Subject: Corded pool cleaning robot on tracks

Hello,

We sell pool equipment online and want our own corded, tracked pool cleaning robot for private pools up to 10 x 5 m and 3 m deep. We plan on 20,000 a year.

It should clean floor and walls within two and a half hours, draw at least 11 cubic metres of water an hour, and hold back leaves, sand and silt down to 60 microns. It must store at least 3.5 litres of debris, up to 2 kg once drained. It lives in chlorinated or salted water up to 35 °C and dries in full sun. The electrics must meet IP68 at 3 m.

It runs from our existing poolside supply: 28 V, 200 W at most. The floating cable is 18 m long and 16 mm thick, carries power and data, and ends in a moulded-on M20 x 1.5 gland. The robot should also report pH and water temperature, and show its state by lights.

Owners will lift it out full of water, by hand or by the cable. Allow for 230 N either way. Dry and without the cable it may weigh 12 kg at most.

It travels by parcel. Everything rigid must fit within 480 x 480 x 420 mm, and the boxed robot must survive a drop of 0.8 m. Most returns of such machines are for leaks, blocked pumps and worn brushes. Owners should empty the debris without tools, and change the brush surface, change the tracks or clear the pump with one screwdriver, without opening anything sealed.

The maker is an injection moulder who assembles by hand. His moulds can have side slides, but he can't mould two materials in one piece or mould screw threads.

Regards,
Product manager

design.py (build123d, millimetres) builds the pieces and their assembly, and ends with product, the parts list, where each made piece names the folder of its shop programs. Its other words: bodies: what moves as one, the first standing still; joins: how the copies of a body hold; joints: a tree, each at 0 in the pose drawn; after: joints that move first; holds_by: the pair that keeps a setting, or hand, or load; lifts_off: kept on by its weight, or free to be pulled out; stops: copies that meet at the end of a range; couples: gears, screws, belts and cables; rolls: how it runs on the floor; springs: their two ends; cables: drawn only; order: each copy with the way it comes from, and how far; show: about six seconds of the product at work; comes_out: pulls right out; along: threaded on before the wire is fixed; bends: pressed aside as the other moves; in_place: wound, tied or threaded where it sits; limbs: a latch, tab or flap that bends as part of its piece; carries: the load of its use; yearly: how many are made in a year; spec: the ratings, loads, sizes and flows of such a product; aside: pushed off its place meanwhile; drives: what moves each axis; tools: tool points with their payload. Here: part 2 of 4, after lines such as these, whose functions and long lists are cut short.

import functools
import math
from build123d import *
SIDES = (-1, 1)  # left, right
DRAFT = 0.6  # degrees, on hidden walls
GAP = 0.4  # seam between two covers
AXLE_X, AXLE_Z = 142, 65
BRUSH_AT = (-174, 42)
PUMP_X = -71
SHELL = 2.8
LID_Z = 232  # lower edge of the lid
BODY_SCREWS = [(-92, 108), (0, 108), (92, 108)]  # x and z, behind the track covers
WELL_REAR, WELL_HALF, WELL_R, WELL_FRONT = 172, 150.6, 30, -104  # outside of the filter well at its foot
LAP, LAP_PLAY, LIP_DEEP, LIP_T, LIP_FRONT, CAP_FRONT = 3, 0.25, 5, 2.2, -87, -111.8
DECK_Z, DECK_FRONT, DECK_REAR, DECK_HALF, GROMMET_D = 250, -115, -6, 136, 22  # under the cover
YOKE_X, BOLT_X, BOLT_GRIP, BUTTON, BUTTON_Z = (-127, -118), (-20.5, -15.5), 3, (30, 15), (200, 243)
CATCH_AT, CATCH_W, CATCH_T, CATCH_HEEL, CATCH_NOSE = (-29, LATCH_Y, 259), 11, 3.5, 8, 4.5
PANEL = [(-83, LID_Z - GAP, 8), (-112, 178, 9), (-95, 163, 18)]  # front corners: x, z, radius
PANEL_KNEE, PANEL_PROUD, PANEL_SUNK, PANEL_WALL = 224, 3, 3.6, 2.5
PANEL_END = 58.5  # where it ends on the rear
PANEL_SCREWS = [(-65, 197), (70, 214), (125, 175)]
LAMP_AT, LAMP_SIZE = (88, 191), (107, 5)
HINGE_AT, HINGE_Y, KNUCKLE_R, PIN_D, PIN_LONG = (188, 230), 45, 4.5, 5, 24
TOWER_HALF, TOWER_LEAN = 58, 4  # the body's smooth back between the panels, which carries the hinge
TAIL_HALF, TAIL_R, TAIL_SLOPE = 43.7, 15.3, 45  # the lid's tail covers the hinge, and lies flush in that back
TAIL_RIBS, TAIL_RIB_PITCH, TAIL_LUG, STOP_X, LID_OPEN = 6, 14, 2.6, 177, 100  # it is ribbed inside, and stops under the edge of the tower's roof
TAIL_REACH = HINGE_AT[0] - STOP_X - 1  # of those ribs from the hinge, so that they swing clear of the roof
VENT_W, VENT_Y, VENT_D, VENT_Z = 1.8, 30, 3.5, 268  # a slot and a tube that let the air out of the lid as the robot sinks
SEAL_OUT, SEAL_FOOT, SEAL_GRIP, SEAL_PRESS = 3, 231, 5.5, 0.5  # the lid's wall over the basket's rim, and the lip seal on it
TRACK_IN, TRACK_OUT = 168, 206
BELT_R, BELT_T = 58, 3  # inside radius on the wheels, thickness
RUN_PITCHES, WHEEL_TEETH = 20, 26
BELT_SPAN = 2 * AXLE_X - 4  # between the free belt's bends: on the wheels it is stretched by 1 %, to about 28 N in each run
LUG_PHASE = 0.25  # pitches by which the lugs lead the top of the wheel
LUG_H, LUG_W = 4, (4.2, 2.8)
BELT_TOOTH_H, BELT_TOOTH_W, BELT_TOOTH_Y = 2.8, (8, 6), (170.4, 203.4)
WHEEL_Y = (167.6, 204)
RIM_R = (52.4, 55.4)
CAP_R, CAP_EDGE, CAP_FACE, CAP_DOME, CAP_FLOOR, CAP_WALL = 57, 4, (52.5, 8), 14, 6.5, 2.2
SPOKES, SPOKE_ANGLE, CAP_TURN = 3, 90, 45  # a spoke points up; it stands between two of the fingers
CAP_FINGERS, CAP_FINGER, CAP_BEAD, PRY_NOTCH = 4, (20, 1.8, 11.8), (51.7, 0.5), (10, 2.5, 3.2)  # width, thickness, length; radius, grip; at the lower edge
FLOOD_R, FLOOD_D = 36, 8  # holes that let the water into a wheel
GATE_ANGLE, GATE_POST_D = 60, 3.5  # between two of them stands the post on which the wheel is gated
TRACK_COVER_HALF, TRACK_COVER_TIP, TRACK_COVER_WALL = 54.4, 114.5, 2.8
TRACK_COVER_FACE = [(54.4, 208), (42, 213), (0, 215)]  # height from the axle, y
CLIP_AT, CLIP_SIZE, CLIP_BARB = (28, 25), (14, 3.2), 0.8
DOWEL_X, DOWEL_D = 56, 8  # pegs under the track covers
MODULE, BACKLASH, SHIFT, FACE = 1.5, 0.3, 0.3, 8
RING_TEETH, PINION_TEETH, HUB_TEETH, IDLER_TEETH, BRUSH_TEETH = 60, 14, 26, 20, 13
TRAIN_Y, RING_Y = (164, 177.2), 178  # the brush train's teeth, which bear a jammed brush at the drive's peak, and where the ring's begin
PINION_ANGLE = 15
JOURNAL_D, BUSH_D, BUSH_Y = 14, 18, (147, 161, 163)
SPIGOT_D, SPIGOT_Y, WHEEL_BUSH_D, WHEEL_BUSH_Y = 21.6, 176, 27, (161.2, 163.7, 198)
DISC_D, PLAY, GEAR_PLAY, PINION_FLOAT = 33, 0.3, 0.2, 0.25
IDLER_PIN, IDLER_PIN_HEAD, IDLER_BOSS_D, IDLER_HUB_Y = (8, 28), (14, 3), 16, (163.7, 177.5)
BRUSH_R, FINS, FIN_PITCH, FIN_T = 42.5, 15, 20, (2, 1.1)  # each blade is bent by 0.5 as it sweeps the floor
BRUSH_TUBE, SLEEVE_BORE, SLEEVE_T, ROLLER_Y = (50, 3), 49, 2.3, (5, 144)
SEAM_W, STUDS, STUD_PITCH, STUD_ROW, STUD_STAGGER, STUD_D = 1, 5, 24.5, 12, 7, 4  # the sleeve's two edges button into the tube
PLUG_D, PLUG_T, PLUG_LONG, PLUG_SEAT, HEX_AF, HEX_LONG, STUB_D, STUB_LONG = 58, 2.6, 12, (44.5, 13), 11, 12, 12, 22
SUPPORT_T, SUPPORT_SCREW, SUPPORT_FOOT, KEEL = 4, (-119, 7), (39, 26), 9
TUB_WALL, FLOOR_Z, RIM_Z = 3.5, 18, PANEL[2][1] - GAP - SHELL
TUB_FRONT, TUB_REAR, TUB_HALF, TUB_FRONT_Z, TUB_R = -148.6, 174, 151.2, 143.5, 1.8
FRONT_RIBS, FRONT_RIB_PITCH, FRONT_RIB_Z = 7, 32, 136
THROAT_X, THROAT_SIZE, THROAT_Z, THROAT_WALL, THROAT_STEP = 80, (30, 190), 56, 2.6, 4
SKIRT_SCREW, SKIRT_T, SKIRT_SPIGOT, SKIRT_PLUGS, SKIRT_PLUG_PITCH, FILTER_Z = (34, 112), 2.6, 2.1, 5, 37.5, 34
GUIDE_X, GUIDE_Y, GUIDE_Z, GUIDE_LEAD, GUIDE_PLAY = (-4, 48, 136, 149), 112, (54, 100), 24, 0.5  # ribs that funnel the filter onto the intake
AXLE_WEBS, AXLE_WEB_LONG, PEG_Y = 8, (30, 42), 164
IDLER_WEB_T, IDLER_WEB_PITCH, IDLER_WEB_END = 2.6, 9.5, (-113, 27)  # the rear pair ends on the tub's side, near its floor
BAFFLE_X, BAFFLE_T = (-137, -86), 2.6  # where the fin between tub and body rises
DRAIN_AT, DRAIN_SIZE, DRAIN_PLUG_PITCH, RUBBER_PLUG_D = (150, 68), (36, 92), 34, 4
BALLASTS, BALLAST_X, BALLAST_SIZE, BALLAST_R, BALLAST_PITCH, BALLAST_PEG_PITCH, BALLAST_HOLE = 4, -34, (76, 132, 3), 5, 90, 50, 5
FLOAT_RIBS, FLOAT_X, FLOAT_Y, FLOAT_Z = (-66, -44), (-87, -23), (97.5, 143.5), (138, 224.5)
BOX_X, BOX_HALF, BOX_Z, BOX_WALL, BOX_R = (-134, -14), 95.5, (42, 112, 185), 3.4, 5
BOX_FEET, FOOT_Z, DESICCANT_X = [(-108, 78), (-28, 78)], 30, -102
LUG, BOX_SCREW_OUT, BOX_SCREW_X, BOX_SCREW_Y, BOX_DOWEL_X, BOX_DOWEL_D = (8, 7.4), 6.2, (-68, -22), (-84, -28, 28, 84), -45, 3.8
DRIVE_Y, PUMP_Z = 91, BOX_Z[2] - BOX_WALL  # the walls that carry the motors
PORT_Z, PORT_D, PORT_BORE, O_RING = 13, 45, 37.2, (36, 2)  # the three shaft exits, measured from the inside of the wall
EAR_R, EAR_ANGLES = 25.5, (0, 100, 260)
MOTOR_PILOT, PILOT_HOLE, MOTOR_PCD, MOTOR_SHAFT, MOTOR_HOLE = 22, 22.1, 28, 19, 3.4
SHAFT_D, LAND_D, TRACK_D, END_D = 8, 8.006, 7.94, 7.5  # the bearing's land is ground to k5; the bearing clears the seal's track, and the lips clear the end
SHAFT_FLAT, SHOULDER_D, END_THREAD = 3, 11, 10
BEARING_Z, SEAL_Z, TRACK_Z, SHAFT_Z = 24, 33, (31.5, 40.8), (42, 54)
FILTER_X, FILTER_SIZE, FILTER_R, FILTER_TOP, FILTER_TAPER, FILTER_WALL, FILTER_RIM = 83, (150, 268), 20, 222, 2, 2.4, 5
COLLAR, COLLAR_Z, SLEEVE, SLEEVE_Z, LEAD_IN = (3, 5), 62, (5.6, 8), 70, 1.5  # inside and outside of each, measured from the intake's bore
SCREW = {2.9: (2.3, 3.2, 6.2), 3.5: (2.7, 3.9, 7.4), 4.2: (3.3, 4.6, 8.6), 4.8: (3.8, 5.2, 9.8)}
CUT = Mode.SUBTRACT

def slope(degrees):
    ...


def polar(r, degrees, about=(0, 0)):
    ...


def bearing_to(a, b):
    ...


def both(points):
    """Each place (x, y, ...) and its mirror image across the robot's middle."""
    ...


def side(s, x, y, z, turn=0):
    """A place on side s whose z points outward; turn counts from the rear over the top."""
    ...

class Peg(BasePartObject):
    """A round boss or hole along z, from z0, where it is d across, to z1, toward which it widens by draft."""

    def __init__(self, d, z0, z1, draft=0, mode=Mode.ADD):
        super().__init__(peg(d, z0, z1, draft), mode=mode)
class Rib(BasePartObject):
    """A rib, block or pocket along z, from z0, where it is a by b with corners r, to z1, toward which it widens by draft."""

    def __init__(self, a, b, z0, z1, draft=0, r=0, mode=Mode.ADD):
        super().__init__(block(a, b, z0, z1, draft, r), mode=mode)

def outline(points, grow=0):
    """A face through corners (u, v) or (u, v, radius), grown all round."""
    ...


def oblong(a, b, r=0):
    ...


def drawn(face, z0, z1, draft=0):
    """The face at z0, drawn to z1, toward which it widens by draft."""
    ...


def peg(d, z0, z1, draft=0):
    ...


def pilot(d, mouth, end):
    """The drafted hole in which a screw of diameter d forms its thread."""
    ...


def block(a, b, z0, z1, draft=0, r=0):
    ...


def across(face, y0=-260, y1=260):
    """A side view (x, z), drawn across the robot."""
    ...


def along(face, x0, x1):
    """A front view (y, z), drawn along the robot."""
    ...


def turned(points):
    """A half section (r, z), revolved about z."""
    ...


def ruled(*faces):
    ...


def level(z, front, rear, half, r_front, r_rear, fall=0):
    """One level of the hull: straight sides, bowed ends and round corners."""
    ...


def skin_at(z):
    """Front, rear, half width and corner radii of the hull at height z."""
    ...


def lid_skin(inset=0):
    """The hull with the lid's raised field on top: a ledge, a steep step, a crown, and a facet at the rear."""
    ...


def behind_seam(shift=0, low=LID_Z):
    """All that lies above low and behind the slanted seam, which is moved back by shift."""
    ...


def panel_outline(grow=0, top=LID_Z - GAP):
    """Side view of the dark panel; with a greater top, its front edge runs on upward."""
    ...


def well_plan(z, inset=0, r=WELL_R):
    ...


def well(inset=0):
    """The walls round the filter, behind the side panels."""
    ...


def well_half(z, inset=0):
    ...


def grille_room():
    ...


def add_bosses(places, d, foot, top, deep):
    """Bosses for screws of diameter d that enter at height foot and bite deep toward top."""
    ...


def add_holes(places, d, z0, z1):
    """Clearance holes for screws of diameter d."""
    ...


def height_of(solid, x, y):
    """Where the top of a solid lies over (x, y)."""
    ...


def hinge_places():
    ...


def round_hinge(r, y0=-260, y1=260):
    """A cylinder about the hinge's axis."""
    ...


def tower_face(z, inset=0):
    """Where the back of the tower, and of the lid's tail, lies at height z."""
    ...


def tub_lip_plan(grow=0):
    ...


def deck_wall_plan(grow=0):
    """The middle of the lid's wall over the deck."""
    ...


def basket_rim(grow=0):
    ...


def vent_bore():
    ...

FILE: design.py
def tail_skin(inset=0):
    """The lid's tail, drawn across the robot: it slopes out of the shell, rounds over the pins and hangs down flush with the tower."""
    r, low = KNUCKLE_R - inset, HINGE_AT[1] - TAIL_R - 2
    knee, brow = polar(r, TOWER_LEAN, HINGE_AT), polar(r, 90 - TAIL_SLOPE, HINGE_AT)
    root = polar(22, 180 - TAIL_SLOPE, brow)
    rest = [brow, root, (root[0], low), (tower_face(low, inset), low), knee]
    return across(Face(Wire([Edge.make_three_point_arc(knee, polar(r, 25, HINGE_AT), brow), *map(Edge.make_line, rest, rest[1:])])))


def on_stop(far):
    """A point of the tail's inner face, far beyond the hinge; that face lies under the tower's roof when the lid is open."""
    point = Vector(HINGE_AT) + Vector(-far, LID_Z - GAP - SHELL - HINGE_AT[1]).rotate(Axis.Z, LID_OPEN)
    return point.X, point.Y


def tail_web(front):
    """The side view of a cheek or rib in the tail: its edge runs along front, round the pin and clear of the stop."""
    tip = polar(TAIL_R, -65, HINGE_AT)
    return across(outline([*front, on_stop(TAIL_REACH), on_stop(TAIL_R - 0.05), tip, (tip[0], 280), (front[0][0], 280)]))


def lid_tail():
    """The tail as a solid; it is widest at the lid's edge."""
    x, z = HINGE_AT
    width = ruled(*(Pos(x, 0, at) * oblong(60, 2 * TAIL_HALF - 2 * abs(at - LID_Z) * slope(DRAFT)) for at in (z - TAIL_R - 3, LID_Z, LID_Z + 20)))
    cheek = tail_web([(x - 20, LID_Z), (x - KNUCKLE_R - 0.3, LID_Z), (x - KNUCKLE_R, z - 3, 4)])
    return (tail_skin() & width & cheek) - (lid_skin(SHELL / 2) & behind_seam())


def tail_room():
    """The room inside the tail, between its cheeks."""
    tip, knee = on_stop(TAIL_R + 1), on_stop(-1.3)
    root = polar(17, 180 - TAIL_SLOPE, knee)
    return across(outline([tip, knee, root, (root[0], tip[1])])) & Pos(HINGE_AT[0], 0, 0) * block(60, 2 * (TAIL_HALF - SHELL - 0.2), root[1], tip[1], DRAFT)


def make_lid():
    x, y, z = CATCH_AT
    with BuildPart() as lid:
        add(lid_skin())
        add(lid_skin(SHELL), mode=CUT)
        add(behind_seam(), mode=Mode.INTERSECT)
        add(grille_room(), mode=CUT)
        # The tail over the hinge
        add(lid_tail())
        add(tail_room(), mode=CUT)
        # Walls that shut the basket, lap behind the deck's lip and lap round the well's tongue, so that the pump draws through the floor
        inside, foot, inset = lid_skin(SHELL / 2), LID_Z - GAP, SHELL / 2 - LAP_PLAY
        wall = lambda plan, foot, half=0.7: drawn(plan(half), foot, 280, DRAFT) - drawn(plan(-half), foot, 280, -DRAFT)
        add(wall(lambda grow: basket_rim(grow + SEAL_OUT), SEAL_FOOT, 0.85) & inside)
        add((wall(deck_wall_plan, DECK_Z + GAP) & behind_seam(0.1) & inside) - Pos(DECK_REAR, VENT_Y) * block(20, VENT_W, 280, DECK_Z, DRAFT))
        lead_in = drawn(well_plan(foot, inset - 0.5), foot, foot + LAP, -15)
        add(drawn(well_plan(foot, inset - 1.6), foot, 280, 0.5).cut(well(inset), lead_in) & behind_seam(0.1, foot) & inside)
        # The basket's air leaves by a tube to the open side of the deck, so that no water gets round the meshes
        ends = DECK_REAR - 2.4, FILTER_X - FILTER_SIZE[0] / 2 - SEAL_OUT
        add(Pos(sum(ends) / 2, 0) * block(ends[1] - ends[0], VENT_D + 3, VENT_Z - VENT_D / 2 - 1.5, 280, DRAFT) & inside)
        add(vent_bore(), mode=CUT)
        # Bosses, heels and cheeks for the catches
        for s in SIDES:
            add(Pos(x - CATCH_HEEL + 0.8, s * y) * block(1.6, CATCH_W + 1.8, z, 280, DRAFT) & inside)
            add([Pos(x - 1, s * y + way * (CATCH_W / 2 + 0.9)) * block(2 * CATCH_HEEL - 2, 1.4, z - CATCH_T, 280, DRAFT) & inside for way in SIDES])
            top = height_of(inside, x, s * y)
            add_bosses([(x, s * y)], 3.5, z, top, top - z - 1.2)
        # Ribs inside the tail, which run on to the basket's wall; each pin turns in a cheek and a lug on the rib beside it, which take the stop's load
        back, over, well_wall = FILTER_X + FILTER_SIZE[0] / 2 + SEAL_OUT, SEAL_FOOT + SEAL_GRIP + 1, WELL_REAR - 1
        belly = [(HINGE_AT[0] - TAIL_REACH, LID_Z), (HINGE_AT[0] - TAIL_REACH + 0.3, HINGE_AT[1] - TAIL_REACH + 0.4, TAIL_REACH - 1)]
        web = tail_web([(back, over), (well_wall, over), (well_wall, LID_Z), *belly]) & inside.fuse(tail_skin(1))
        add([web & Pos(HINGE_AT[0], (k - (TAIL_RIBS - 1) / 2) * TAIL_RIB_PITCH, 0) * block(90, 1.5, HINGE_AT[1] - TAIL_R, 280, 0.5) for k in range(TAIL_RIBS)])
        add([web & Pos(at) * block(2 * TAIL_R - 2, TAIL_LUG, HINGE_AT[1] - TAIL_R, 280, 0.5) for at in both([(HINGE_AT[0], (TAIL_RIBS - 1) / 2 * TAIL_RIB_PITCH)])])
        add([round_hinge(KNUCKLE_R + PLAY, s * TAIL_HALF, s * TOWER_HALF) for s in SIDES], mode=CUT)
        with Locations(*hinge_places()):
            Peg(PIN_D + PLAY, -PIN_LONG / 2 - 0.5, 0, mode=CUT)
    return lid.part


def make_lid_catch():
    """A stiff, square hook that lies under the latch's bolt; z = 0 is its face on the lid's boss."""
    leg, tip, under = BOLT_X[0] - GAP - CATCH_AT[0], BOLT_X[0] + BOLT_GRIP - CATCH_AT[0], DECK_Z - 0.2 - CATCH_AT[2]
    with BuildPart() as catch:
        with BuildSketch(Plane.XZ):
            add(outline([(-CATCH_HEEL, 0), (-CATCH_HEEL, -CATCH_T), (leg - CATCH_T, -CATCH_T, 1), (leg - CATCH_T, under - CATCH_NOSE, 2), (tip - 1.4, under - CATCH_NOSE),
                         (tip, under - 1.2), (tip, under), (leg, under, 0.3), (leg, 0, 2)]))
        extrude(amount=CATCH_W / 2, both=True, taper=0.5)
        add_holes([(0, 0)], 3.5, -CATCH_T - 1, 1)
    return catch.part


def round_rim(points):
    """A section (outward from the fine filter's outside, z), swept round the basket's rim."""
    return Solid.sweep(Plane.XZ * Pos(FILTER_X + FILTER_SIZE[0] / 2, 0) * outline(points), basket_rim().outer_wire())


def seal_lip():
    """The lip's root and tip on its inside, and then its tip and root on its outside."""
    z = FILTER_TOP + FILTER_WALL - SEAL_PRESS
    return (SEAL_OUT - 1.8, SEAL_FOOT - 0.8), (-3, z + 0.5), (-2.4, z), (SEAL_OUT - 0.4, SEAL_FOOT - 1.4)


def make_lid_seal():
    """It is pushed onto the lid's wall. Its lip, drawn free, is bent on the basket's rim and points inward, so that the pump presses it shut"""
    top = SEAL_FOOT + SEAL_GRIP
    channel = [(SEAL_OUT + u, z) for u, z in ((1.8, SEAL_FOOT - 1.4), (1.75, top), (0.75, top), (0.6, top - 1), (0.55, SEAL_FOOT), (-0.55, SEAL_FOOT), (-0.6, top - 1),
                                              (-0.75, top), (-1.75, top))]
    with BuildPart() as seal:
        add(round_rim([*seal_lip(), *channel]))
    return seal.part


def panel_skin(inset=0):
    """The right side panel's face, which stands a little proud and is bevelled at the front and the top, where the fingers get under the lid's edge."""
    rows = []
    for z, proud in ((PANEL[2][1] - 2 - inset / 5, 0.1), (PANEL_KNEE - inset / 3, PANEL_PROUD), (LID_Z + 2 + inset / 10, -PANEL_SUNK - inset / 3)):
        _, rear, half, _, r = skin_at(z)
        rows.append(level(z, -200 - inset, rear + proud - inset, half + proud - inset, 20, r + proud - inset))
    (x0, z0, _), (x1, z1, _) = PANEL[:2]
    edge = Vector(x0 - x1, skin_at(z0)[2] - skin_at(z1)[2], z0 - z1)
    bevel = Plane((x1, skin_at(z1)[2] - 0.6 - inset * 1.05, z1), x_dir=edge, z_dir=edge.cross(Vector(1, slope(17), 0)))
    return Solid.make_loft(rows, ruled=True) - bevel.location * block(700, 400, 0, 160)


def panel_edge():
    """What bounds the right side panel; it narrows a little round the rear, for draft."""
    return Plane.XZ.location * drawn(panel_outline(), -170, -162) + Plane.XZ.location * drawn(panel_outline(), -162, -PANEL_END, -0.5)


def make_right_panel():
    with BuildPart() as panel:
        add(panel_skin())
        add(panel_skin(PANEL_WALL), mode=CUT)
        add(panel_edge(), mode=Mode.INTERSECT)
        for x, z in PANEL_SCREWS:
            add_bosses([side(1, x, 0, z)], 3.5, well_half(z), 162.8, 161.9 - well_half(z))
        with Locations(side(1, LAMP_AT[0], 158, LAMP_AT[1])):
            Rib(*LAMP_SIZE, 0, 9, r=LAMP_SIZE[1] / 2 - 0.1, mode=CUT)
    return panel.part


def make_left_panel():
    return mirror(make_right_panel(), Plane.XZ)


# ======== Gears, wheels, tracks and brush. Round pieces lie along z, which points outward when fitted.
def gear(teeth, shift=0, inner=False, grow=0):
    """An involute gear's outline with a tooth on +x, grown all round; inner gives the room inside a ring gear."""
    pitch = MODULE * teeth / 2
    base = pitch * math.cos(math.radians(20))
    tip, root = (pitch + grow + MODULE * (shift + k) for k in ((1.25, -0.85) if inner else (0.95, -1.25)))
    involute = lambda a: math.tan(a) - a
    thick = math.pi / 2 + 2 * shift * slope(20) + (1 if inner else -1) * BACKLASH / 2 / MODULE + 2 * grow * pitch / base / MODULE
    half = lambda r: math.degrees(thick / teeth + involute(math.radians(20)) - involute(math.acos(min(base / r, 1))))
    start = max(base, root)
    edges = []
    for k in range(teeth):
        mid = 360 * k / teeth
        up, down = ([polar(r, mid + way * half(r)) for r in (start, 0.6 * start + 0.4 * tip, tip)] for way in SIDES)
        foot = [polar(root, mid + a) for a in (-half(start), half(start), 360 / teeth - half(start))]
        edges += [Edge.make_line(foot[0], up[0])] if root < base else []
        edges += [Edge.make_three_point_arc(*up), Edge.make_line(up[2], down[2]), Edge.make_three_point_arc(*down[::-1])]
        edges += [Edge.make_line(down[0], foot[1])] if root < base else []
        edges.append(Edge.make_line(foot[1], foot[2]))
    return Face(Wire(edges))


def drafted_gear(teeth, narrow, wide, shift=0):
    """Teeth that widen from z = narrow to z = wide; their mate is drafted the other way, so that they bear over the whole face."""
    grow = abs(wide - narrow) / 2 * slope(DRAFT)
    return ruled(Pos(0, 0, narrow) * gear(teeth, shift, grow=-grow), Pos(0, 0, wide) * gear(teeth, shift, grow=grow))


def meshed(at, teeth, turn, to, to_teeth):
    """How far the gear at `to` is turned where it meshes with the one at `at`."""
    line = bearing_to(at, to)
    return line + 180 + (line - turn) * teeth / to_teeth + 180 / to_teeth


FRONT_AXLE = (-AXLE_X, AXLE_Z)
PINION_AT = polar(MODULE * (RING_TEETH - PINION_TEETH) / 2, PINION_ANGLE, FRONT_AXLE)
HUB_SPAN, BRUSH_SPAN = MODULE * (HUB_TEETH + IDLER_TEETH) / 2, MODULE * ((IDLER_TEETH + BRUSH_TEETH) / 2 + SHIFT)
REACH = math.dist(FRONT_AXLE, BRUSH_AT)
IDLER_AT = polar(HUB_SPAN, bearing_to(FRONT_AXLE, BRUSH_AT) + math.degrees(math.acos((HUB_SPAN**2 + REACH**2 - BRUSH_SPAN**2) / (2 * HUB_SPAN * REACH))), FRONT_AXLE)
WHEEL_TURN = 90 + (LUG_PHASE + 0.5) * 360 / WHEEL_TEETH
PINION_TURN = PINION_ANGLE + (WHEEL_TURN - PINION_ANGLE) * RING_TEETH / PINION_TEETH
IDLER_TURN = meshed(FRONT_AXLE, HUB_TEETH, WHEEL_TURN, IDLER_AT, IDLER_TEETH)
BRUSH_TURN = meshed(IDLER_AT, IDLER_TEETH, IDLER_TURN, BRUSH_AT, BRUSH_TEETH)
WEB_Y = RING_Y + FACE
IDLER_PIN_Y = IDLER_HUB_Y[1] + GEAR_PLAY  # under its head


def shaft_end(play):
    """The bore for a drive shaft's end: a round with two flats, and play on each side."""
    return Face(Wire.make_circle(END_D / 2 + play)) & oblong(2 * (SHAFT_FLAT + play), 2 * END_D)


def hexagon(across_flats):
    return outline([polar(across_flats / math.sqrt(3), 60 * k) for k in range(6)])


def make_wheel():
    """z = 0 on the robot's middle. Inside."""
    (y0, y1), (inner, outer), nose = WHEEL_Y, RIM_R, TRAIN_Y[0]
    bore, end = WHEEL_BUSH_D / 2 + PLAY / 2, WHEEL_BUSH_Y[2] - PLAY
    ring = MODULE * (RING_TEETH / 2 + SHIFT + 1.25) + 1.7
    hub = MODULE * (HUB_TEETH / 2 + 1) + 0.1
    crest, at = CAP_BEAD[0], y1 - CAP_FINGER[2]
    bead = [(inner - 0.05, at + 2.2), (crest, at + 0.6), (crest, at), (crest + 0.6, at - 0.6)]  # for the cap's fingers, with a ramp on each side
    with BuildPart() as wheel:
        add(turned([(inner + 0.1, y0), (BELT_R + 0.2, y0), (BELT_R + 0.2, y0 + 2.2), (outer, y0 + 2.2), (outer - 0.35, y1), (inner + 0.5, y1), (inner + 0.05, y1 - 0.5),
                    *bead, (inner - 0.4, RING_Y + 2.4), (ring + 0.1, RING_Y + 2.4), (ring, WEB_Y + 2.6), (hub - 2.2, WEB_Y + 2.6), (hub - 2.4, RING_Y + 2.4),
                    (bore + 2.4, RING_Y + 2.4), (bore + 2, end), (bore - 0.3, end), (bore + 0.02, nose + 0.6), (bore + 0.6, nose), (bore + 3, nose), (bore + 3, RING_Y),
                    (hub, RING_Y), (hub + 0.12, WEB_Y), (ring - 6, WEB_Y), (ring - 6, RING_Y), (inner, RING_Y)]))
        add(drawn(gear(RING_TEETH, SHIFT, inner=True) - Face(Wire.make_circle(ring - 8)), RING_Y - 1, WEB_Y), mode=CUT)
        add(drafted_gear(HUB_TEETH, nose, RING_Y) - peg(2 * bore + 4, nose, RING_Y))
        with PolarLocations(FLOOD_R, 3):
            Peg(FLOOD_D, WEB_Y, WEB_Y + 3, mode=CUT)
        with Locations(polar(FLOOD_R, GATE_ANGLE)):
            Peg(GATE_POST_D, y1, WEB_Y + 2, 1)
        # Teeth that drive the track
        tooth = lambda y, less: Pos(0, 0, y) * outline([(outer - 1, -2.5 + less), (BELT_R + 0.2 - less, -1.8 + less), (BELT_R + 0.2 - less, 1.8 - less), (outer - 1, 2.5 - less)])
        with PolarLocations(0, WHEEL_TEETH):
            add(ruled(tooth(y0 + 2.2, 0), tooth(y1 - 1, 0.32)))
    return wheel.part


def cap_pockets(grow=0):
    """The hollows of the wheel cap: a fork in each spoke, and a lens between each two."""
    out = []
    for k in range(SPOKES):
        fork = [outline(points, grow) for points in ([(26, -6.5), (49.5, -11), (49.5, 11), (26, 6.5)], [(16, -11), (54, -17), (54, 17), (16, 11)])]
        lens = []
        for near, wing, rim, tip in ((31, 4, 48.5, 35), (17, 6, 54, 44)):
            ends = [polar(rim, way * tip) for way in SIDES]
            wire = Wire([Edge.make_three_point_arc(ends[0], (rim, 0), ends[1]), *map(Edge.make_line, (ends[1], (near, wing), (near, -wing)), ((near, wing), (near, -wing), ends[0]))])
            lens.append(Face(wire.offset_2d(grow, kind=Kind.ARC) if grow else wire))
        out.append(Rot(0, 0, CAP_TURN + 120 * k) * ruled(Pos(0, 0, CAP_FLOOR - grow) * fork[0], Pos(0, 0, CAP_DOME + 2 - grow) * fork[1]))
        out.append(Rot(0, 0, CAP_TURN + 120 * k + 60) * ruled(Pos(0, 0, CAP_FLOOR - grow) * lens[0], Pos(0, 0, CAP_DOME + 2 - grow) * lens[1]))
    return out


def cap_dome(inset=0):
    """The cap's face; with an inset, the room under it and inside the skirt."""
    r, z = CAP_FACE
    bore = RIM_R[0] - 0.2 - inset
    edge = [(bore - 0.12, z + 0.6 - inset), (bore, 0)] if inset else [(r, z), (CAP_R - 0.1, CAP_EDGE), (CAP_R, 0)]
    edge += [(0, 0), (0, CAP_DOME - inset)]
    half = Wire([Edge.make_tangent_arc(edge[-1], (1, 0), edge[0]), *map(Edge.make_line, edge, edge[1:])])
    return Solid.revolve(Plane.XZ * Face(half), 360, Axis.Z)


def cap_fingers():
    """A place for each finger, x pointing outward."""
    return [Rot(0, 0, k * 360 / CAP_FINGERS) for k in range(CAP_FINGERS)]


def make_wheel_cap():
    """z = 0 lies on the wheel's rim."""
    (wide, thick, long), (crest, grip), (notch, deep, high) = CAP_FINGER, CAP_BEAD, PRY_NOTCH
    r, pilot_r = crest - 0.1, RIM_R[0] - 0.2
    bore, low = pilot_r - CAP_WALL, Rot(0, 0, CAP_TURN) * Pos(-CAP_R, 0)
    with BuildPart() as cap:
        add(cap_dome().cut(*cap_pockets()))
        add(cap_dome(CAP_WALL).cut(*cap_pockets(CAP_WALL)), mode=CUT)
        # A pilot in the rim, and fingers that snap behind its bead and let go at 45 degrees
        skirt = turned([(bore, 0), (bore + 0.1, -4), (pilot_r - 0.6, -4), (pilot_r - 0.05, -3), (pilot_r, 0)])
        add(skirt.cut(*(place * Pos(r, 0) * block(12, wide + 6, 0, -5, 1) for place in cap_fingers()), low * block(20, notch, 0, -5, 1)))
        finger = turned([(bore, 0), (bore + 0.15, -long - 3), (r - 0.4, -long - 3), (crest + grip, -long - 1), (crest + grip, -long - grip), (r, 0.1 - long), (bore + thick, 0)])
        add([finger & place * Pos(r, 0) * block(12, wide, 0, -long - 3, -1) for place in cap_fingers()])
        # Notch for a screwdriver
        with Locations(low):
            Rib(2 * (CAP_R - bore) + 2, notch, 0, high, -1, mode=CUT)
            Rib(2 * deep, notch - 0.2, high, CAP_DOME, 1, mode=CUT)
    return cap.part


def make_wheel_bush():
    y0, y1, y2 = WHEEL_BUSH_Y
    r, bore = WHEEL_BUSH_D / 2, SPIGOT_D / 2 + 0.1
    with BuildPart() as bush:
        add(turned([(bore + 0.5, y0), (r + 3.5, y0), (r + 3.5, y1), (r, y1), (r - 0.3, y2 - 0.5), (r - 0.7, y2), (bore - 0.32, y2), (bore, y0 + 0.5)]))
        with Locations((0, bore + 1.6)):
            Rib(3, 5, y0, y0 + 1.6, mode=CUT)  # notch for the key on the chassis
    return bush.part


def make_wheel_disc():
    y = WHEEL_BUSH_Y[2]
    r = SPIGOT_D / 2 - 0.4
    with BuildPart() as disc:
        add(turned([(SCREW[4.8][1] / 2, SPIGOT_Y), (r - 0.8, SPIGOT_Y), (r - 0.25, SPIGOT_Y + 0.6), (r, y), (DISC_D / 2, y), (DISC_D / 2, y + 2.6), (r - 2.2, y + 2.6),
                    (r - 2.6, SPIGOT_Y + 3), (SCREW[4.8][1] / 2, SPIGOT_Y + 3)]))
    return disc.part


def taper(r, y):
    """The radius at y of a drafted seat or journal that measures r where the chassis' bosses end."""
    return r + (y - BUSH_Y[1]) * slope(DRAFT), y


def make_gear_bush():
    """Its bead snaps behind the chassis' wall."""
    y0, y1, y2 = BUSH_Y
    r, bore = BUSH_D / 2 - 0.02, (JOURNAL_D + GEAR_PLAY) / 2
    with BuildPart() as bush:
        add(turned([taper(bore, y0), taper(r - 0.3, y0), taper(r + 0.42, y0 + 0.8), taper(r + 0.42, y0 + 1), taper(r, y0 + 1), (r, y1), (r + 2, y1), (r + 2, y2),
                    (bore + 0.5, y2), taper(bore, y2 - 0.5)]))
    return bush.part


def make_pinion():
    """The bush alone guides it: it floats on the shaft's flats, under the head of a screw that seats on the shaft's end."""
    (foot, seat), end = (DRIVE_Y + z - way * PLAY / 2 for way, z in zip(SIDES, SHAFT_Z)), WEB_Y - 1
    r = (JOURNAL_D + GEAR_PLAY - PLAY) / 2
    with BuildPart() as pinion:
        add(turned([(0, foot), (6.2, foot), taper(r, foot + 0.7), taper(r, BUSH_Y[2] + 0.7), (7.4, BUSH_Y[2] + 1.2), (7.55, end - FACE), (0, end - FACE)]))
        add(drawn(gear(PINION_TEETH, SHIFT), end - FACE, end))
        add(drawn(shaft_end(PINION_FLOAT - 0.05), seat, foot, DRAFT), mode=CUT)
        Peg(9.3, seat, end, 1, mode=CUT)
    return pinion.part


def make_idler():
    """Its hub stands proud on both sides, and runs on a steel pin."""
    (y0, y1), middle = TRAIN_Y, sum(TRAIN_Y) / 2
    bore, rim = IDLER_PIN[0] + GEAR_PLAY, MODULE * (IDLER_TEETH / 2 - 1.25) - 2.4
    with BuildPart() as idler:
        add(drafted_gear(IDLER_TEETH, y1, y0))
        for way, face, end in zip(SIDES, TRAIN_Y, IDLER_HUB_Y):
            Peg(2 * rim, middle + way * 1.4, face, 1, mode=CUT)
            Peg(bore + 4.8, end, middle, 1)
        for way, end in zip(SIDES, IDLER_HUB_Y):
            Peg(bore, middle, end, DRAFT, mode=CUT)
            Peg(bore + 1, end, end - way * 0.6, -45, mode=CUT)
    return idler.part


def make_brush_gear():
    face = ROLLER_Y[1] + PLUG_T
    tip = face - HEX_LONG
    with BuildPart() as shaft:
        add(drawn(hexagon(HEX_AF - 0.15), face, tip, -DRAFT) & peg(HEX_AF - 3, tip, face, 35))
        add(turned([(0, face), (6.5, face), taper(JOURNAL_D / 2, face + 0.6), taper(JOURNAL_D / 2, BUSH_Y[2] + 0.4), (7.5, BUSH_Y[2] + 0.4), (7.5, TRAIN_Y[0]), (0, TRAIN_Y[0])]))
        add(drafted_gear(BRUSH_TEETH, *TRAIN_Y, SHIFT))
        Peg(SCREW[3.5][1], tip, face, mode=CUT)
        Peg(7.2, tip + 3, face + 3, DRAFT, mode=CUT)
        Peg(8.2, face + 3, TRAIN_Y[1], 1, mode=CUT)
    return shaft.part

def plug_shell():
    """What both plugs of a brush tube share, with four holes that flood the tube; z = 0 on the flange's outer face."""
    r = PLUG_SEAT[0] / 2 - 0.04
    shell = turned([(0, 0), (PLUG_D / 2, 0), (PLUG_D / 2, PLUG_T), (r, PLUG_T, 0.6), (r - 0.11, PLUG_T + PLUG_LONG - 0.8), (r - 0.7, PLUG_T + PLUG_LONG), (r - 2.2, PLUG_T + PLUG_LONG),
                    (r - 2.4, PLUG_T, 1.2), (0, PLUG_T)])
    return shell.cut(*(Pos(polar(r - 7, 45 + 90 * k)) * peg(6, -1, PLUG_T + 1) for k in range(4)))


def make_drive_plug():
    with BuildPart() as plug:
        add(plug_shell())
        add(drawn(hexagon(HEX_AF + 4.6), HEX_LONG + 2.6, 1, DRAFT))
        Peg(SCREW[3.5][2], HEX_LONG + 11, HEX_LONG + 1, DRAFT)
        add(drawn(hexagon(HEX_AF), 0, HEX_LONG, -DRAFT), mode=CUT)
        Peg(HEX_AF + 2.6, 0, 2.4, -35, mode=CUT)
        add(pilot(3.5, HEX_LONG, HEX_LONG + 11), mode=CUT)
    return plug.part


def make_idle_plug():
    with BuildPart() as plug:
        add(plug_shell())
        Peg(STUB_D + 4.6, STUB_LONG + 1, 1, DRAFT)
        Peg(STUB_D + PLAY, 0, STUB_LONG + 1, -DRAFT, mode=CUT)
        Peg(STUB_D + 1.5, 0, 0.7, -45, mode=CUT)
    return plug.part


def stud_places():
    """A row on each side of the sleeve's seam, which lies on +x; z points outward from the tube's axis."""
    middle = (ROLLER_Y[1] - ROLLER_Y[0]) / 2
    return [Rot(0, 0, way * STUD_ROW) * Pos(0, 0, middle + (k - STUDS // 2) * STUD_PITCH + way * STUD_STAGGER / 2) * Rot(0, 90, 0) for way in SIDES for k in range(STUDS)]


def make_brush_tube():
    """Its ends are bored for the plugs, since a pipe's own bore strays by 1 mm."""
    (d, wall), (seat, deep), long = BRUSH_TUBE, PLUG_SEAT, ROLLER_Y[1] - ROLLER_Y[0]
    with BuildPart() as tube:
        with BuildSketch():
            Circle(d / 2)
            Circle(d / 2 - wall, mode=CUT)
        extrude(amount=long)
        for end, way in ((0, 1), (long, -1)):
            Peg(seat, end, end + way * deep, mode=CUT)
            Peg(seat + 1, end, end + way * 0.5, -45, mode=CUT)
        with Locations(*stud_places()):
            Peg(STUD_D, d / 4, d, mode=CUT)
    return tube.part


def make_brush_sleeve():
    """A mat with long blades, 2 % short of the tube's girth, that is wrapped round it and buttoned in along a bare strip."""
    long, r = ROLLER_Y[1] - ROLLER_Y[0], SLEEVE_BORE / 2
    (root, tip), bore = FIN_T, BRUSH_TUBE[0] / 2 - BRUSH_TUBE[1] - 0.2
    fan, neck = (FINS - 1) * FIN_PITCH, STUD_D / 2 - 0.05
    with BuildPart() as sleeve:
        with BuildSketch():
            Circle(r + SLEEVE_T)
            with PolarLocations(0, FINS, 180 - fan / 2, fan, endpoint=True):
                add(outline([(r + 1, -root / 2), (BRUSH_R, -tip / 2), (BRUSH_R, tip / 2), (r + 1, root / 2)]))
            Circle(r, mode=CUT)
            with Locations((r, 0)):
                Rectangle(4 * SLEEVE_T, SEAM_W, mode=CUT)
        extrude(amount=long)
        with Locations(*stud_places()):
            add(turned([(0, r + 1), (neck, r + 1), (neck, bore), (neck + 0.7, bore), (neck + 0.7, bore - 0.6), (1.2, bore - 3), (0, bore - 3)]))
    return sleeve.part


def make_brush_support():
    """The divider between the brush halves, whose keel runs on under its foot; origin on the brush's axis, y up."""
    x, floor = SUPPORT_SCREW[0] - BRUSH_AT[0], FLOOR_Z - BRUSH_AT[1]
    long, wide = SUPPORT_FOOT
    end = x + 21
    with BuildPart() as support:
        with BuildSketch():
            Circle(PLUG_D / 2 - 3)
            add(outline([(0, floor - 2), (20, floor - KEEL), (x + 6, floor - KEEL), (end - 0.5, floor - 3.5), (end - 0.5, floor - 0.2), (BRUSH_R + 1.9, floor - 0.2),
                         (BRUSH_R + 1.6, floor + 18, 4), (0, 18)]))
        extrude(amount=SUPPORT_T / 2 - 0.3, both=True, taper=1)
        for way in SIDES:
            Peg(STUB_D, way, way * (STUB_LONG + 1), -DRAFT)
            with Locations((end - long / 2, floor - 1.5)):
                Rib(long, 3, 0, way * wide / 2, -0.5)
            with Locations(Pos(x, floor, way * SUPPORT_SCREW[1]) * Rot(90, 0, 0)):
                Peg(SCREW[3.5][1], -1, 4, mode=CUT)
        for way in SIDES:
            Peg(STUB_D - 5.4, 0, way * (STUB_LONG + 1), DRAFT, mode=CUT)
    return support.part


def belt_places():
    """A place for each lug on the belt's inner face, x pointing outward, round the track's middle."""
    pitch, out = BELT_SPAN / RUN_PITCHES, []
    for half in (0, 180):
        out += [Rot(0, 0, half) * Pos(BELT_SPAN / 2 - (k + LUG_PHASE) * pitch, BELT_R) * Rot(0, 0, 90) for k in range(RUN_PITCHES)]
        out += [Rot(0, 0, half) * Pos(-BELT_SPAN / 2, 0) * Rot(0, 0, 90 + (k + LUG_PHASE) * 360 / WHEEL_TEETH) * Pos(BELT_R, 0) for k in range(WHEEL_TEETH // 2)]
    return out


def make_track():
    """x along the robot, y up, z = 0 in the middle of its width."""
    half = (TRACK_OUT - TRACK_IN) / 2
    tooth_half = min(abs(y - TRACK_IN - half) for y in BELT_TOOTH_Y)
    bar = lambda r0, r1, w, z, less: Pos(0, 0, z) * outline([(r0, less - w[0] / 2), (r1, less - w[1] / 2), (r1, w[1] / 2 - less), (r0, w[0] / 2 - less)])
    lug = ruled(*(bar(BELT_T - 1, BELT_T + LUG_H - drop, LUG_W, z, less) for z, drop, less in
                  ((-half, 2, 0.3), (2.5 - half, 0.2, 0.18), (0, 0, 0), (half - 2.5, 0.2, 0.18), (half, 2, 0.3))))
    tooth = ruled(*(bar(1, less - BELT_TOOTH_H, BELT_TOOTH_W, z, less) for z, less in ((-tooth_half, 0.17), (0, 0), (tooth_half, 0.17))))
    with BuildPart() as track:
        with BuildSketch():
            SlotCenterToCenter(BELT_SPAN, 2 * (BELT_R + BELT_T))
            SlotCenterToCenter(BELT_SPAN, 2 * BELT_R, mode=CUT)
        extrude(amount=half, both=True, taper=DRAFT)
        add([place * solid for place in belt_places() for solid in (lug, tooth)])
    return track.part


def track_cover_skin(inset=0, low=TRACK_IN):
    """x along the robot, y up, z outward from the robot's middle."""
    (h0, y0), (h1, y1), (_, y2) = TRACK_COVER_FACE
    lean = (y0 - low) * slope(DRAFT)
    edge = [(h1 - inset * 0.2, y1 - inset), (h0 - lean - inset, y0 - inset * 0.7), (h0 - inset, low)]
    edge += [(-h, y) for h, y in edge[::-1]]
    section = Face(Wire([Edge.make_three_point_arc(edge[-1], (0, y2 - inset), edge[0]), *map(Edge.make_line, edge, edge[1:])]))
    r = CAP_R + 2 + inset
    arch = turned([(0, 150), (r, 150), (r + 0.6, y0 + 1 - inset), (r + 15 - inset, y2 + 0.6 - inset), (r + 15 - inset, 230), (0, 230)])
    tips = block(2 * TRACK_COVER_TIP - 7.4 * inset, 200, low, 220, -DRAFT)
    return (along(section, -AXLE_X, AXLE_X) & tips).cut(*(Pos(way * AXLE_X, 0, 0) * arch for way in SIDES))


def make_track_cover():
    wide, thick = CLIP_SIZE
    with BuildPart() as cover:
        add(track_cover_skin())
        add(track_cover_skin(TRACK_COVER_WALL, TRACK_IN - 1), mode=CUT)
        # Clips and dowel sockets
        for way in SIDES:
            out, back = tub_half(AXLE_Z) + 0.3, tub_half(AXLE_Z) - TUB_WALL - 0.4
            arm = [(0.6, 212.5), (0, out), (0, back), (0.2, back - 4.5), (1.4, back - 4.5), (thick + 0.2, back - 0.8), (thick + 0.2, back), (thick - 1.2, back),
                   (thick - 1.2, out), (thick + 0.2, out), (thick + 0.8, 212.5)]
            arm = along(outline([(way * (CLIP_AT[1] + (v if k else -v)), y) for k, (v, y) in enumerate(arm)]), -20, 20) & block(wide, 200, 140, 214, DRAFT)
            with Locations(*((k * CLIP_AT[0], 0) for k in SIDES)):
                add(arm)
            with Locations((way * DOWEL_X, 0)):
                Peg(DOWEL_D + 4, out, 213.5, DRAFT)
                Peg(DOWEL_D + 0.5, out, 212.3, -DRAFT, mode=CUT)
    return cover.part


# ======== Chassis
def tub_half(z):
    return TUB_HALF + (z - FLOOR_Z) * slope(DRAFT)


def tub(inset=0):
    """The tub: its front wall steps back round the brush, and its rear bottom edge is bevelled."""
    r, top = BRUSH_R + 2 + inset, RIM_Z + inset
    nose = TUB_FRONT + 1 + inset
    arc = [(nose, BRUSH_AT[1] + math.sqrt(r**2 - (nose - BRUSH_AT[0])**2)), polar(r, 25, BRUSH_AT), polar(r, 1, BRUSH_AT)]
    rest = [arc[2], (arc[2][0] + 0.4, FLOOR_Z + inset), (TUB_REAR - 5.5 - inset / 2, FLOOR_Z + inset), (TUB_REAR - 1.5 - inset, FLOOR_Z + 8 + inset / 2),
            (TUB_REAR - inset, top), (TUB_FRONT + inset, top), arc[0]]
    return across(Face(Wire([Edge.make_three_point_arc(*arc), *map(Edge.make_line, rest, rest[1:])]))) & tub_width(inset)


def tub_room():
    """The tub's inside, with round corners."""
    room = tub(TUB_WALL)
    return room.fillet(TUB_R, [edge for edge in room.edges() if edge.center().Z < RIM_Z])


def tub_rebate():
    """The room in the rim for the body's lip."""
    foot = RIM_Z - LIP_DEEP - GAP
    ring = drawn(tub_lip_plan(LAP_PLAY), foot, RIM_Z + 1, DRAFT) - drawn(tub_lip_plan(-LIP_T - 1), foot, RIM_Z + 1, -DRAFT)
    return ring & Pos(LIP_FRONT - 1 + 200, 0, 0) * block(400, 400, foot, RIM_Z + 1, 3)


def tub_width(inset=0):
    return along(outline([(s * (tub_half(z) - inset), z) for s, z in ((1, 0), (1, 200), (-1, 200), (-1, 0))]), -260, 260)


def brush_bay():
    """The room between the two arms, which is drawn downward."""
    return along(outline([(s * (TUB_HALF - 2.6 - (z - FLOOR_Z) * slope(0.5)), z) for s, z in ((1, 0), (1, 200), (-1, 200), (-1, 0))]), -260, 260)


def arm_outline():
    return outline([(-125, FLOOR_Z + 2), (-165, FLOOR_Z + 2, 20), (-187.8, 30, 12), (-187.2, 92, 14), (TUB_FRONT - 2, 110), (TUB_FRONT - 0.5, TUB_FRONT_Z),
                    (TUB_FRONT + 2, TUB_FRONT_Z), (-125, 100)])


def front_notch():
    """Where the tub's rim steps down under the handle frame."""
    return across(outline([(-240, TUB_FRONT_Z), (-137, TUB_FRONT_Z), (-128, RIM_Z + 1), (-240, RIM_Z + 1)]))


def throat(grow=0, low=FLOOR_Z, high=THROAT_Z):
    """The intake, which narrows upward."""
    a, b = (size + 2 * grow + 2 * (THROAT_Z - high) * slope(1.5) for size in THROAT_SIZE)
    return Pos(THROAT_X, 0, 0) * block(a, b, high, low, 1.5, 5 + grow)


def pointed_throat(grow, low, high, land):
    """The outside of a wall round the intake, whose top is bevelled by land to lead a filter on."""
    plan = lambda z, less: throat(grow - less, low, z).faces().sort_by(Axis.Z)[-1]
    return throat(grow, low, high - 3 * land).fuse(ruled(plan(high - 3 * land, 0), plan(high, land)))


def flared_throat(grow, low, high):
    """The bore of a filter's wall round the intake, with a lead-in at its foot."""
    plan = lambda z, more: throat(grow + more, low - 1, z).faces().sort_by(Axis.Z)[-1]
    return throat(grow, low + 1.5 * LEAD_IN, high).fuse(ruled(plan(low, LEAD_IN), plan(low + 1.5 * LEAD_IN, 0)))


def filter_guides():
    """Ribs whose sloping edges lead the fine filter onto the intake; the two rear ones on each side wall also back the axle."""
    (knee, top), floor = GUIDE_Z, FLOOR_Z + 1
    plan = lambda z, more=0: Pos(0, 0, z) * basket_rim(GUIDE_PLAY + more - (FILTER_TOP + FILTER_WALL - z) * slope(FILTER_TAPER))
    funnel = ruled(plan(floor), plan(knee), plan(top + 1, (top + 1 - knee) * (slope(GUIDE_LEAD) - slope(FILTER_TAPER))))
    ribs = [Pos(x, s * (GUIDE_Y + TUB_HALF) / 2) * block(1.4, TUB_HALF - GUIDE_Y + 1.4, top, floor, 0.5) for x in GUIDE_X for s in SIDES]
    ribs += [Pos((GUIDE_X[0] + TUB_REAR) / 2, s * GUIDE_Y) * block(TUB_REAR - GUIDE_X[0], 1.4, top, floor, 0.5) for s in SIDES]
    return [solid for rib in ribs for solid in ((rib & tub(1)) - funnel).solids()]


def skirt_screws():
    return both([(THROAT_X + way * SKIRT_SCREW[0], SKIRT_SCREW[1]) for way in SIDES])


def skirt_plugs():
    return [(THROAT_X + way * SKIRT_SCREW[0], (k - SKIRT_PLUGS // 2) * SKIRT_PLUG_PITCH) for way in SIDES for k in range(SKIRT_PLUGS)]


def drain_plugs():
    return [(-DRAIN_SIZE[0] / 2 + 5, k * DRAIN_PLUG_PITCH) for k in (-1, 0, 1)]


def rubber_plug():
    """It is pulled through the floor; z = 0 lies on the chassis."""
    r = RUBBER_PLUG_D / 2
    return turned([(0, 0), (r - 0.05, 0), (r - 0.05, TUB_WALL), (r + 0.6, TUB_WALL), (r + 0.6, TUB_WALL + 0.6), (1.2, TUB_WALL + 3.5), (0, TUB_WALL + 3.5)])


def ballast_screws():
    return both([(BALLAST_X, BALLAST_PITCH / 2)])


def ballast_pegs():
    return [(BALLAST_X + way * BALLAST_PEG_PITCH / 2, 0) for way in SIDES]


def clip_windows():
    return [(i * CLIP_AT[0], AXLE_Z + j * (CLIP_AT[1] + CLIP_SIZE[1] - CLIP_BARB - 2)) for i in SIDES for j in SIDES]


def axle_spigot():
    """It carries a wheel's bush: four shoulders, a key and the screw's boss."""
    wall = tub_half(AXLE_Z) - 1
    with BuildPart() as spigot:
        Peg(SPIGOT_D - 0.25, SPIGOT_Y, wall, DRAFT)
        with PolarLocations(SPIGOT_D / 2 + 2, 4):
            Rib(6.5, 2.2, WHEEL_BUSH_Y[0], wall, DRAFT)
        with Locations((0, SPIGOT_D / 2 + 1.5)):
            Rib(2.6, 4, WHEEL_BUSH_Y[0] + 1.4, wall, DRAFT)
        add(turned([(4.6, SPIGOT_Y), (4.85, wall + 1.2), (SPIGOT_D / 2 - 2.75, wall + 1.2), (SPIGOT_D / 2 - 2.5, SPIGOT_Y)]), mode=CUT)
        add(pilot(4.8, SPIGOT_Y, wall + 1.2), mode=CUT)
    return spigot.part


def idler_webs(s):
    """Three pairs of webs brace the idler's boss against the brush's seat, the axle's spigot and the tub's corner."""
    (x, z), root, out = IDLER_AT, SPIGOT_D / 2 - 2.5, []
    for end in (*(polar(root, bearing_to(at, IDLER_AT), at) for at in (BRUSH_AT, FRONT_AXLE)), IDLER_WEB_END):
        span = math.dist(IDLER_AT, end)
        web = block(span, IDLER_WEB_T, BUSH_Y[1] - 0.4, tub_half(z) - 1, DRAFT)
        out += [side(s, x, 0, z, bearing_to(IDLER_AT, end)) * Pos(span / 2, way * IDLER_WEB_PITCH / 2) * web for way in SIDES]
    return out


def axle_webs(s):
    """A star of webs that leads the rear spigot's load into the floor and the rear wall."""
    root, out = SPIGOT_D / 2 - 1.5, []
    for k in range(AXLE_WEBS):
        end = AXLE_WEB_LONG[k > 0]
        out.append(side(s, AXLE_X, 0, AXLE_Z, k * 360 / AXLE_WEBS) * Pos((root + end) / 2, 0) * block(end - root, 2.1, BUSH_Y[1] - 0.4, tub_half(FLOOR_Z) - 1, DRAFT))
    return out


def baffle(s):
    """A fin that shuts the gap between tub and body, from the front wall to the body's ledge."""
    (x0, x1), low, high = BAFFLE_X, TUB_FRONT_Z - 0.3, RIM_Z - GAP
    top = [(TUB_FRONT + 1.5, low), (x0, low), (x1, high), (x1 + 8, high)]
    fin = lambda y, grow: Pos(0, s * y, 0) * (Plane.XZ * outline(top + [(x, z - BAFFLE_T) for x, z in top[::-1]], grow))
    edge = [(s * (skin_at(z)[2] - SHELL - PLAY), z) for z in (low - 5, high + 2)]
    return ruled(fin(TUB_HALF, 0), fin(TUB_HALF + 13, -0.15)) & along(outline([*edge, (0, high + 2), (0, low - 5)]), -260, 260)


def side_fittings(s):
    """What stands out from one side wall, and the holes in it."""
    pegs = lambda places, d, tip, draft=DRAFT, root=-1: [side(s, x, 0, z) * peg(d, tip, tub_half(z) + root, draft) for x, z in places]
    dowels, seats = [(way * DOWEL_X, AXLE_Z) for way in SIDES], (BRUSH_AT, PINION_AT)
    spigot, boss = axle_spigot(), IDLER_HUB_Y[0] - GEAR_PLAY / 2
    solids = [*(side(s, way * AXLE_X, 0, AXLE_Z) * spigot for way in SIDES), *pegs(seats, BUSH_D + 4.6, BUSH_Y[1]), *pegs([IDLER_AT], IDLER_BOSS_D, boss),
              *pegs(BODY_SCREWS, SCREW[4.2][2], skin_at(BODY_SCREWS[0][1])[2] - SHELL - 0.1), *pegs(dowels, DOWEL_D - 0.1, PEG_Y), *idler_webs(s), *axle_webs(s), baffle(s)]
    seat = turned([(0, 146), taper(BUSH_D / 2, 146), taper(BUSH_D / 2, BUSH_Y[1] - 0.5), (BUSH_D / 2 + 0.5, BUSH_Y[1]), (0, BUSH_Y[1])])
    r, floor = IDLER_PIN[0] / 2 - 0.04, IDLER_PIN_Y - IDLER_PIN[1]
    pin_seat = turned([(0, floor), (r, floor), (r, boss - 0.5), (r + 0.5, boss), (0, boss)])  # its floor sets the idler's end play
    holes = [*(side(s, x, 0, z) * seat for x, z in seats), side(s, IDLER_AT[0], 0, IDLER_AT[1]) * pin_seat, *(side(s, x, 0, z) * pilot(4.2, PEG_Y, 147) for x, z in BODY_SCREWS),
             *pegs(dowels, DOWEL_D - 4, PEG_Y, -DRAFT, 0), *(side(s, x, 0, z) * block(CLIP_SIZE[0] + 0.8, 4.4, 146, 155) for x, z in clip_windows())]
    return solids, holes


def floor_bosses():
    """Place, foot and top of the bosses for the screws of the skirt, which they reach through, and of the brush support."""
    return [*((at, FLOOR_Z - SKIRT_SPIGOT, FILTER_Z - PLAY) for at in skirt_screws()), *((at, FLOOR_Z, FLOOR_Z + 14) for at in both([SUPPORT_SCREW]))]


def make_chassis():
    floor = FLOOR_Z + TUB_WALL
    with BuildPart() as chassis:
        add(tub())
        add([tub_room(), front_notch()], mode=CUT)
        # Arms that carry the brush, and ribs on the front wall
        add([(Plane.XZ.location * drawn(arm_outline(), s * (TUB_HALF - 4), s * (TUB_HALF + 2), -1) & tub_width()) - brush_bay() - tub(1) for s in SIDES])
        rib = outline([(TUB_FRONT + u, z) for u, z in ((2, 92), (-3.5, 104), (-4.5, FRONT_RIB_Z), (-1, FRONT_RIB_Z + 3), (-0.3, TUB_FRONT_Z), (2, TUB_FRONT_Z))])
        with GridLocations(1, FRONT_RIB_PITCH, 1, FRONT_RIBS):
            add(across(rib) & Pos(TUB_FRONT, 0, 0) * block(20, 1.6, 90, TUB_FRONT_Z, DRAFT))
        # Floor: the intake with the shoulder on which the fine filter seals, its guides, seats of the motor box, bosses, pegs for the ballast and the floats' ribs
        add([pointed_throat(THROAT_WALL, FLOOR_Z, THROAT_Z, 1.6), throat(THROAT_WALL + THROAT_STEP, FLOOR_Z, FILTER_Z), *filter_guides(),
             *(Pos(at) * peg(BALLAST_HOLE - 0.3, floor - 0.5, floor + BALLASTS * BALLAST_SIZE[2] + 1, -1) for at in ballast_pegs()),
             *(Pos(at) * peg(15, FOOT_Z + 3, floor - 1, 2) for at in both(BOX_FEET)),
             *(Pos(at) * peg(SCREW[3.5][2], top, floor - 1, DRAFT) for at, _, top in floor_bosses()),
             *(Pos(at) * peg(SCREW[3.5][2], FLOOR_Z - SKIRT_SPIGOT, FLOOR_Z + 1, DRAFT) for at in skirt_screws()),
             *(Pos(at) * peg(SCREW[4.2][2], floor - 13, FLOOR_Z + 1, DRAFT) for at in ballast_screws()),
             *(Pos(at) * block(1.3, 40, RIM_Z, floor - 1, 0.5) & tub_width(1) for at in both([(x, 133) for x in FLOAT_RIBS]))])
        pocket = turned([(0, FLOOR_Z), (5.1, FLOOR_Z), (4.8, FOOT_Z - 3), (2.3, FOOT_Z - 3), (2.3, FOOT_Z), (4.45, FOOT_Z), (4.9, FOOT_Z + 3), (0, FOOT_Z + 3)])
        add([tub_rebate(), throat(0, FLOOR_Z - 1, THROAT_Z + 1), throat(THROAT_STEP, FLOOR_Z - 1, FILTER_Z - THROAT_WALL), *(Pos(at) * pocket for at in both(BOX_FEET)),
             *(Pos(at) * pilot(3.5, foot, top - 2) for at, foot, top in floor_bosses()),
             *(Pos(at) * pilot(4.2, floor, floor - 11.2) for at in ballast_screws())], mode=CUT)
        # Drain grids, and the holes for the plugs of their flaps and of the skirt
        with Locations(*both([(DRAIN_AT[0] + 4, DRAIN_AT[1])])), GridLocations(1, 10, 1, 8):
            Rib(18, 6, FLOOR_Z - 1, floor + 1, 2, 2, mode=CUT)
        with Locations(*((x + u, y + v) for x, y in both([DRAIN_AT]) for u, v in drain_plugs()), *skirt_plugs()):
            Peg(RUBBER_PLUG_D, FLOOR_Z - 1, floor + 1, mode=CUT)
        # Sides: axle spigots, bush seats, idler bosses, screw bosses, dowels, baffles and clip windows
        left, right = (side_fittings(s) for s in SIDES)
        add(left[0] + right[0])
        add(left[1] + right[1], mode=CUT)
    return chassis.part


def make_skirt():
    """Lips round the intake, held up against the suction by a row of plugs along each; z = 0 lies on the chassis."""
    a, b = 2 * SKIRT_SCREW[0] + 20, 2 * SKIRT_SCREW[1] + 24
    with BuildPart() as skirt:
        Rib(a, b, 0, -SKIRT_T, r=6)
        Rib(*(size + 2 * THROAT_STEP + 4 for size in THROAT_SIZE), 0, -3, r=10, mode=CUT)
        for way, deep in ((-1, 9), (1, 15)):
            with Locations((way * (a / 2 - 2), 0)), GridLocations(1, 29.5, 1, 8):
                Rib(1.4, 27, -deep, -2, 2)
        with Locations(*((x - THROAT_X, y) for x, y in skirt_screws())):
            Peg(SCREW[3.5][2] + 0.5, 0, -SKIRT_T, mode=CUT)
        with Locations(*((x - THROAT_X, y) for x, y in skirt_plugs())):
            add(rubber_plug())
    return skirt.part


def make_drain_flap():
    """It hangs on three plugs that are pulled through the floor; z = 0 lies on the chassis."""
    with BuildPart() as flap:
        Rib(*DRAIN_SIZE, 0, -1.5, r=4)
        with Locations(*drain_plugs()):
            add(rubber_plug())
    return flap.part


def make_ballast():
    a, b, t = BALLAST_SIZE
    with BuildPart() as plate:
        with BuildSketch():
            RectangleRounded(a, b, BALLAST_R)
            with Locations(*((x - BALLAST_X, y) for x, y in ballast_screws() + ballast_pegs())):
                Circle(BALLAST_HOLE / 2, mode=CUT)
        extrude(amount=t)
    return plate.part


def float_slots():
    middle = (sum(FLOAT_X) / 2, sum(FLOAT_Z) / 2)
    return [side(-1, x - middle[0], 0, RIM_Z - middle[1] - 30) * block(4, 60, FLOAT_Y[1] - 112, 0, 1) for x in FLOAT_RIBS]


def make_float():
    """It sits with two slots on ribs of the chassis; y = 0 is its outer face."""
    (x0, x1), (y0, y1), (z0, z1) = FLOAT_X, FLOAT_Y, FLOAT_Z
    with BuildPart() as foam:
        with BuildSketch(Plane.XZ.offset(y1 - y0)):
            RectangleRounded(x1 - x0, z1 - z0, 8)
        extrude(amount=y0 - y1, taper=1)
        add(float_slots(), mode=CUT)
    return foam.part


# ======== Motor box and pump
BOX_MID = sum(BOX_X) / 2


def drive_place(s, z=0, turn=0):
    return side(s, PINION_AT[0], DRIVE_Y + z, PINION_AT[1], turn)


def pump_place(z=0):
    return Pos(PUMP_X, 0, PUMP_Z + z)


def ears():
    return [polar(EAR_R, a) for a in EAR_ANGLES]


def motor_screws():
    return [polar(MOTOR_PCD / 2, 45 + 90 * k) for k in range(4)]


def box_plan(grow=0):
    return Pos(BOX_MID, 0) * oblong(BOX_X[1] - BOX_X[0] + 2 * grow, 2 * (BOX_HALF + grow), BOX_R + grow)


def box_screws():
    out = BOX_SCREW_OUT
    return both([(x, BOX_HALF + out) for x in BOX_SCREW_X]) + [(x, y) for x in (BOX_X[0] - out, BOX_X[1] + out) for y in BOX_SCREW_Y]


def port(root):
    """The collar and screw bosses round a shaft's exit; z = 0 on the inside of the box, and they start at root."""
    with BuildPart() as collar:
        Peg(PORT_D, PORT_Z, root, DRAFT)
        with Locations(*(Rot(0, 0, angle) * Pos(EAR_R - 2.5, 0) for angle in EAR_ANGLES)):
            Rib(13, 8, PORT_Z, root, DRAFT, 3.9)
    return collar.part


def port_holes():
    """The bore with the O-ring's seat, and the holes for the motor and for the shaft cover's screws."""
    seat = O_RING[0] / 2 + O_RING[1]
    holes = [turned([(0, -0.5), (PILOT_HOLE / 2, -0.5), (PILOT_HOLE / 2, BOX_WALL), (PORT_BORE / 2 - 0.1, BOX_WALL), (PORT_BORE / 2, PORT_Z - 2.7),
                     (seat, PORT_Z - 2.7), (seat, PORT_Z - 0.4), (seat + 0.4, PORT_Z), (0, PORT_Z)])]
    holes += [Pos(*at, -0.5) * Solid.make_cylinder(MOTOR_HOLE / 2, 5) for at in motor_screws()]
    return holes + [Pos(at) * pilot(3.5, PORT_Z, 2.2) for at in ears()]


def box_tub(inset=0):
    """The lower half, its front edge cut back to clear the brush."""
    clear = outline([(BOX_X[0] + 0.5, 70), (BOX_X[0] + 15, BOX_Z[0]), (BOX_X[0] + 15, 30), (-150, 30), (-150, 102)], inset)
    return drawn(box_plan(-inset), BOX_Z[1], BOX_Z[0] + inset, -DRAFT) - across(clear)


def box_dowels():
    return both([(BOX_DOWEL_X, BOX_HALF + BOX_SCREW_OUT)])


def box_lugs(places):
    """A lug of the box at each place, with x pointing at the wall."""
    inward = lambda x, y: -math.copysign(90, y) if abs(y) > BOX_HALF else 180 * (x > BOX_MID)
    return [Pos(*at, BOX_Z[1]) * Rot(0, 0, inward(*at)) for at in places]
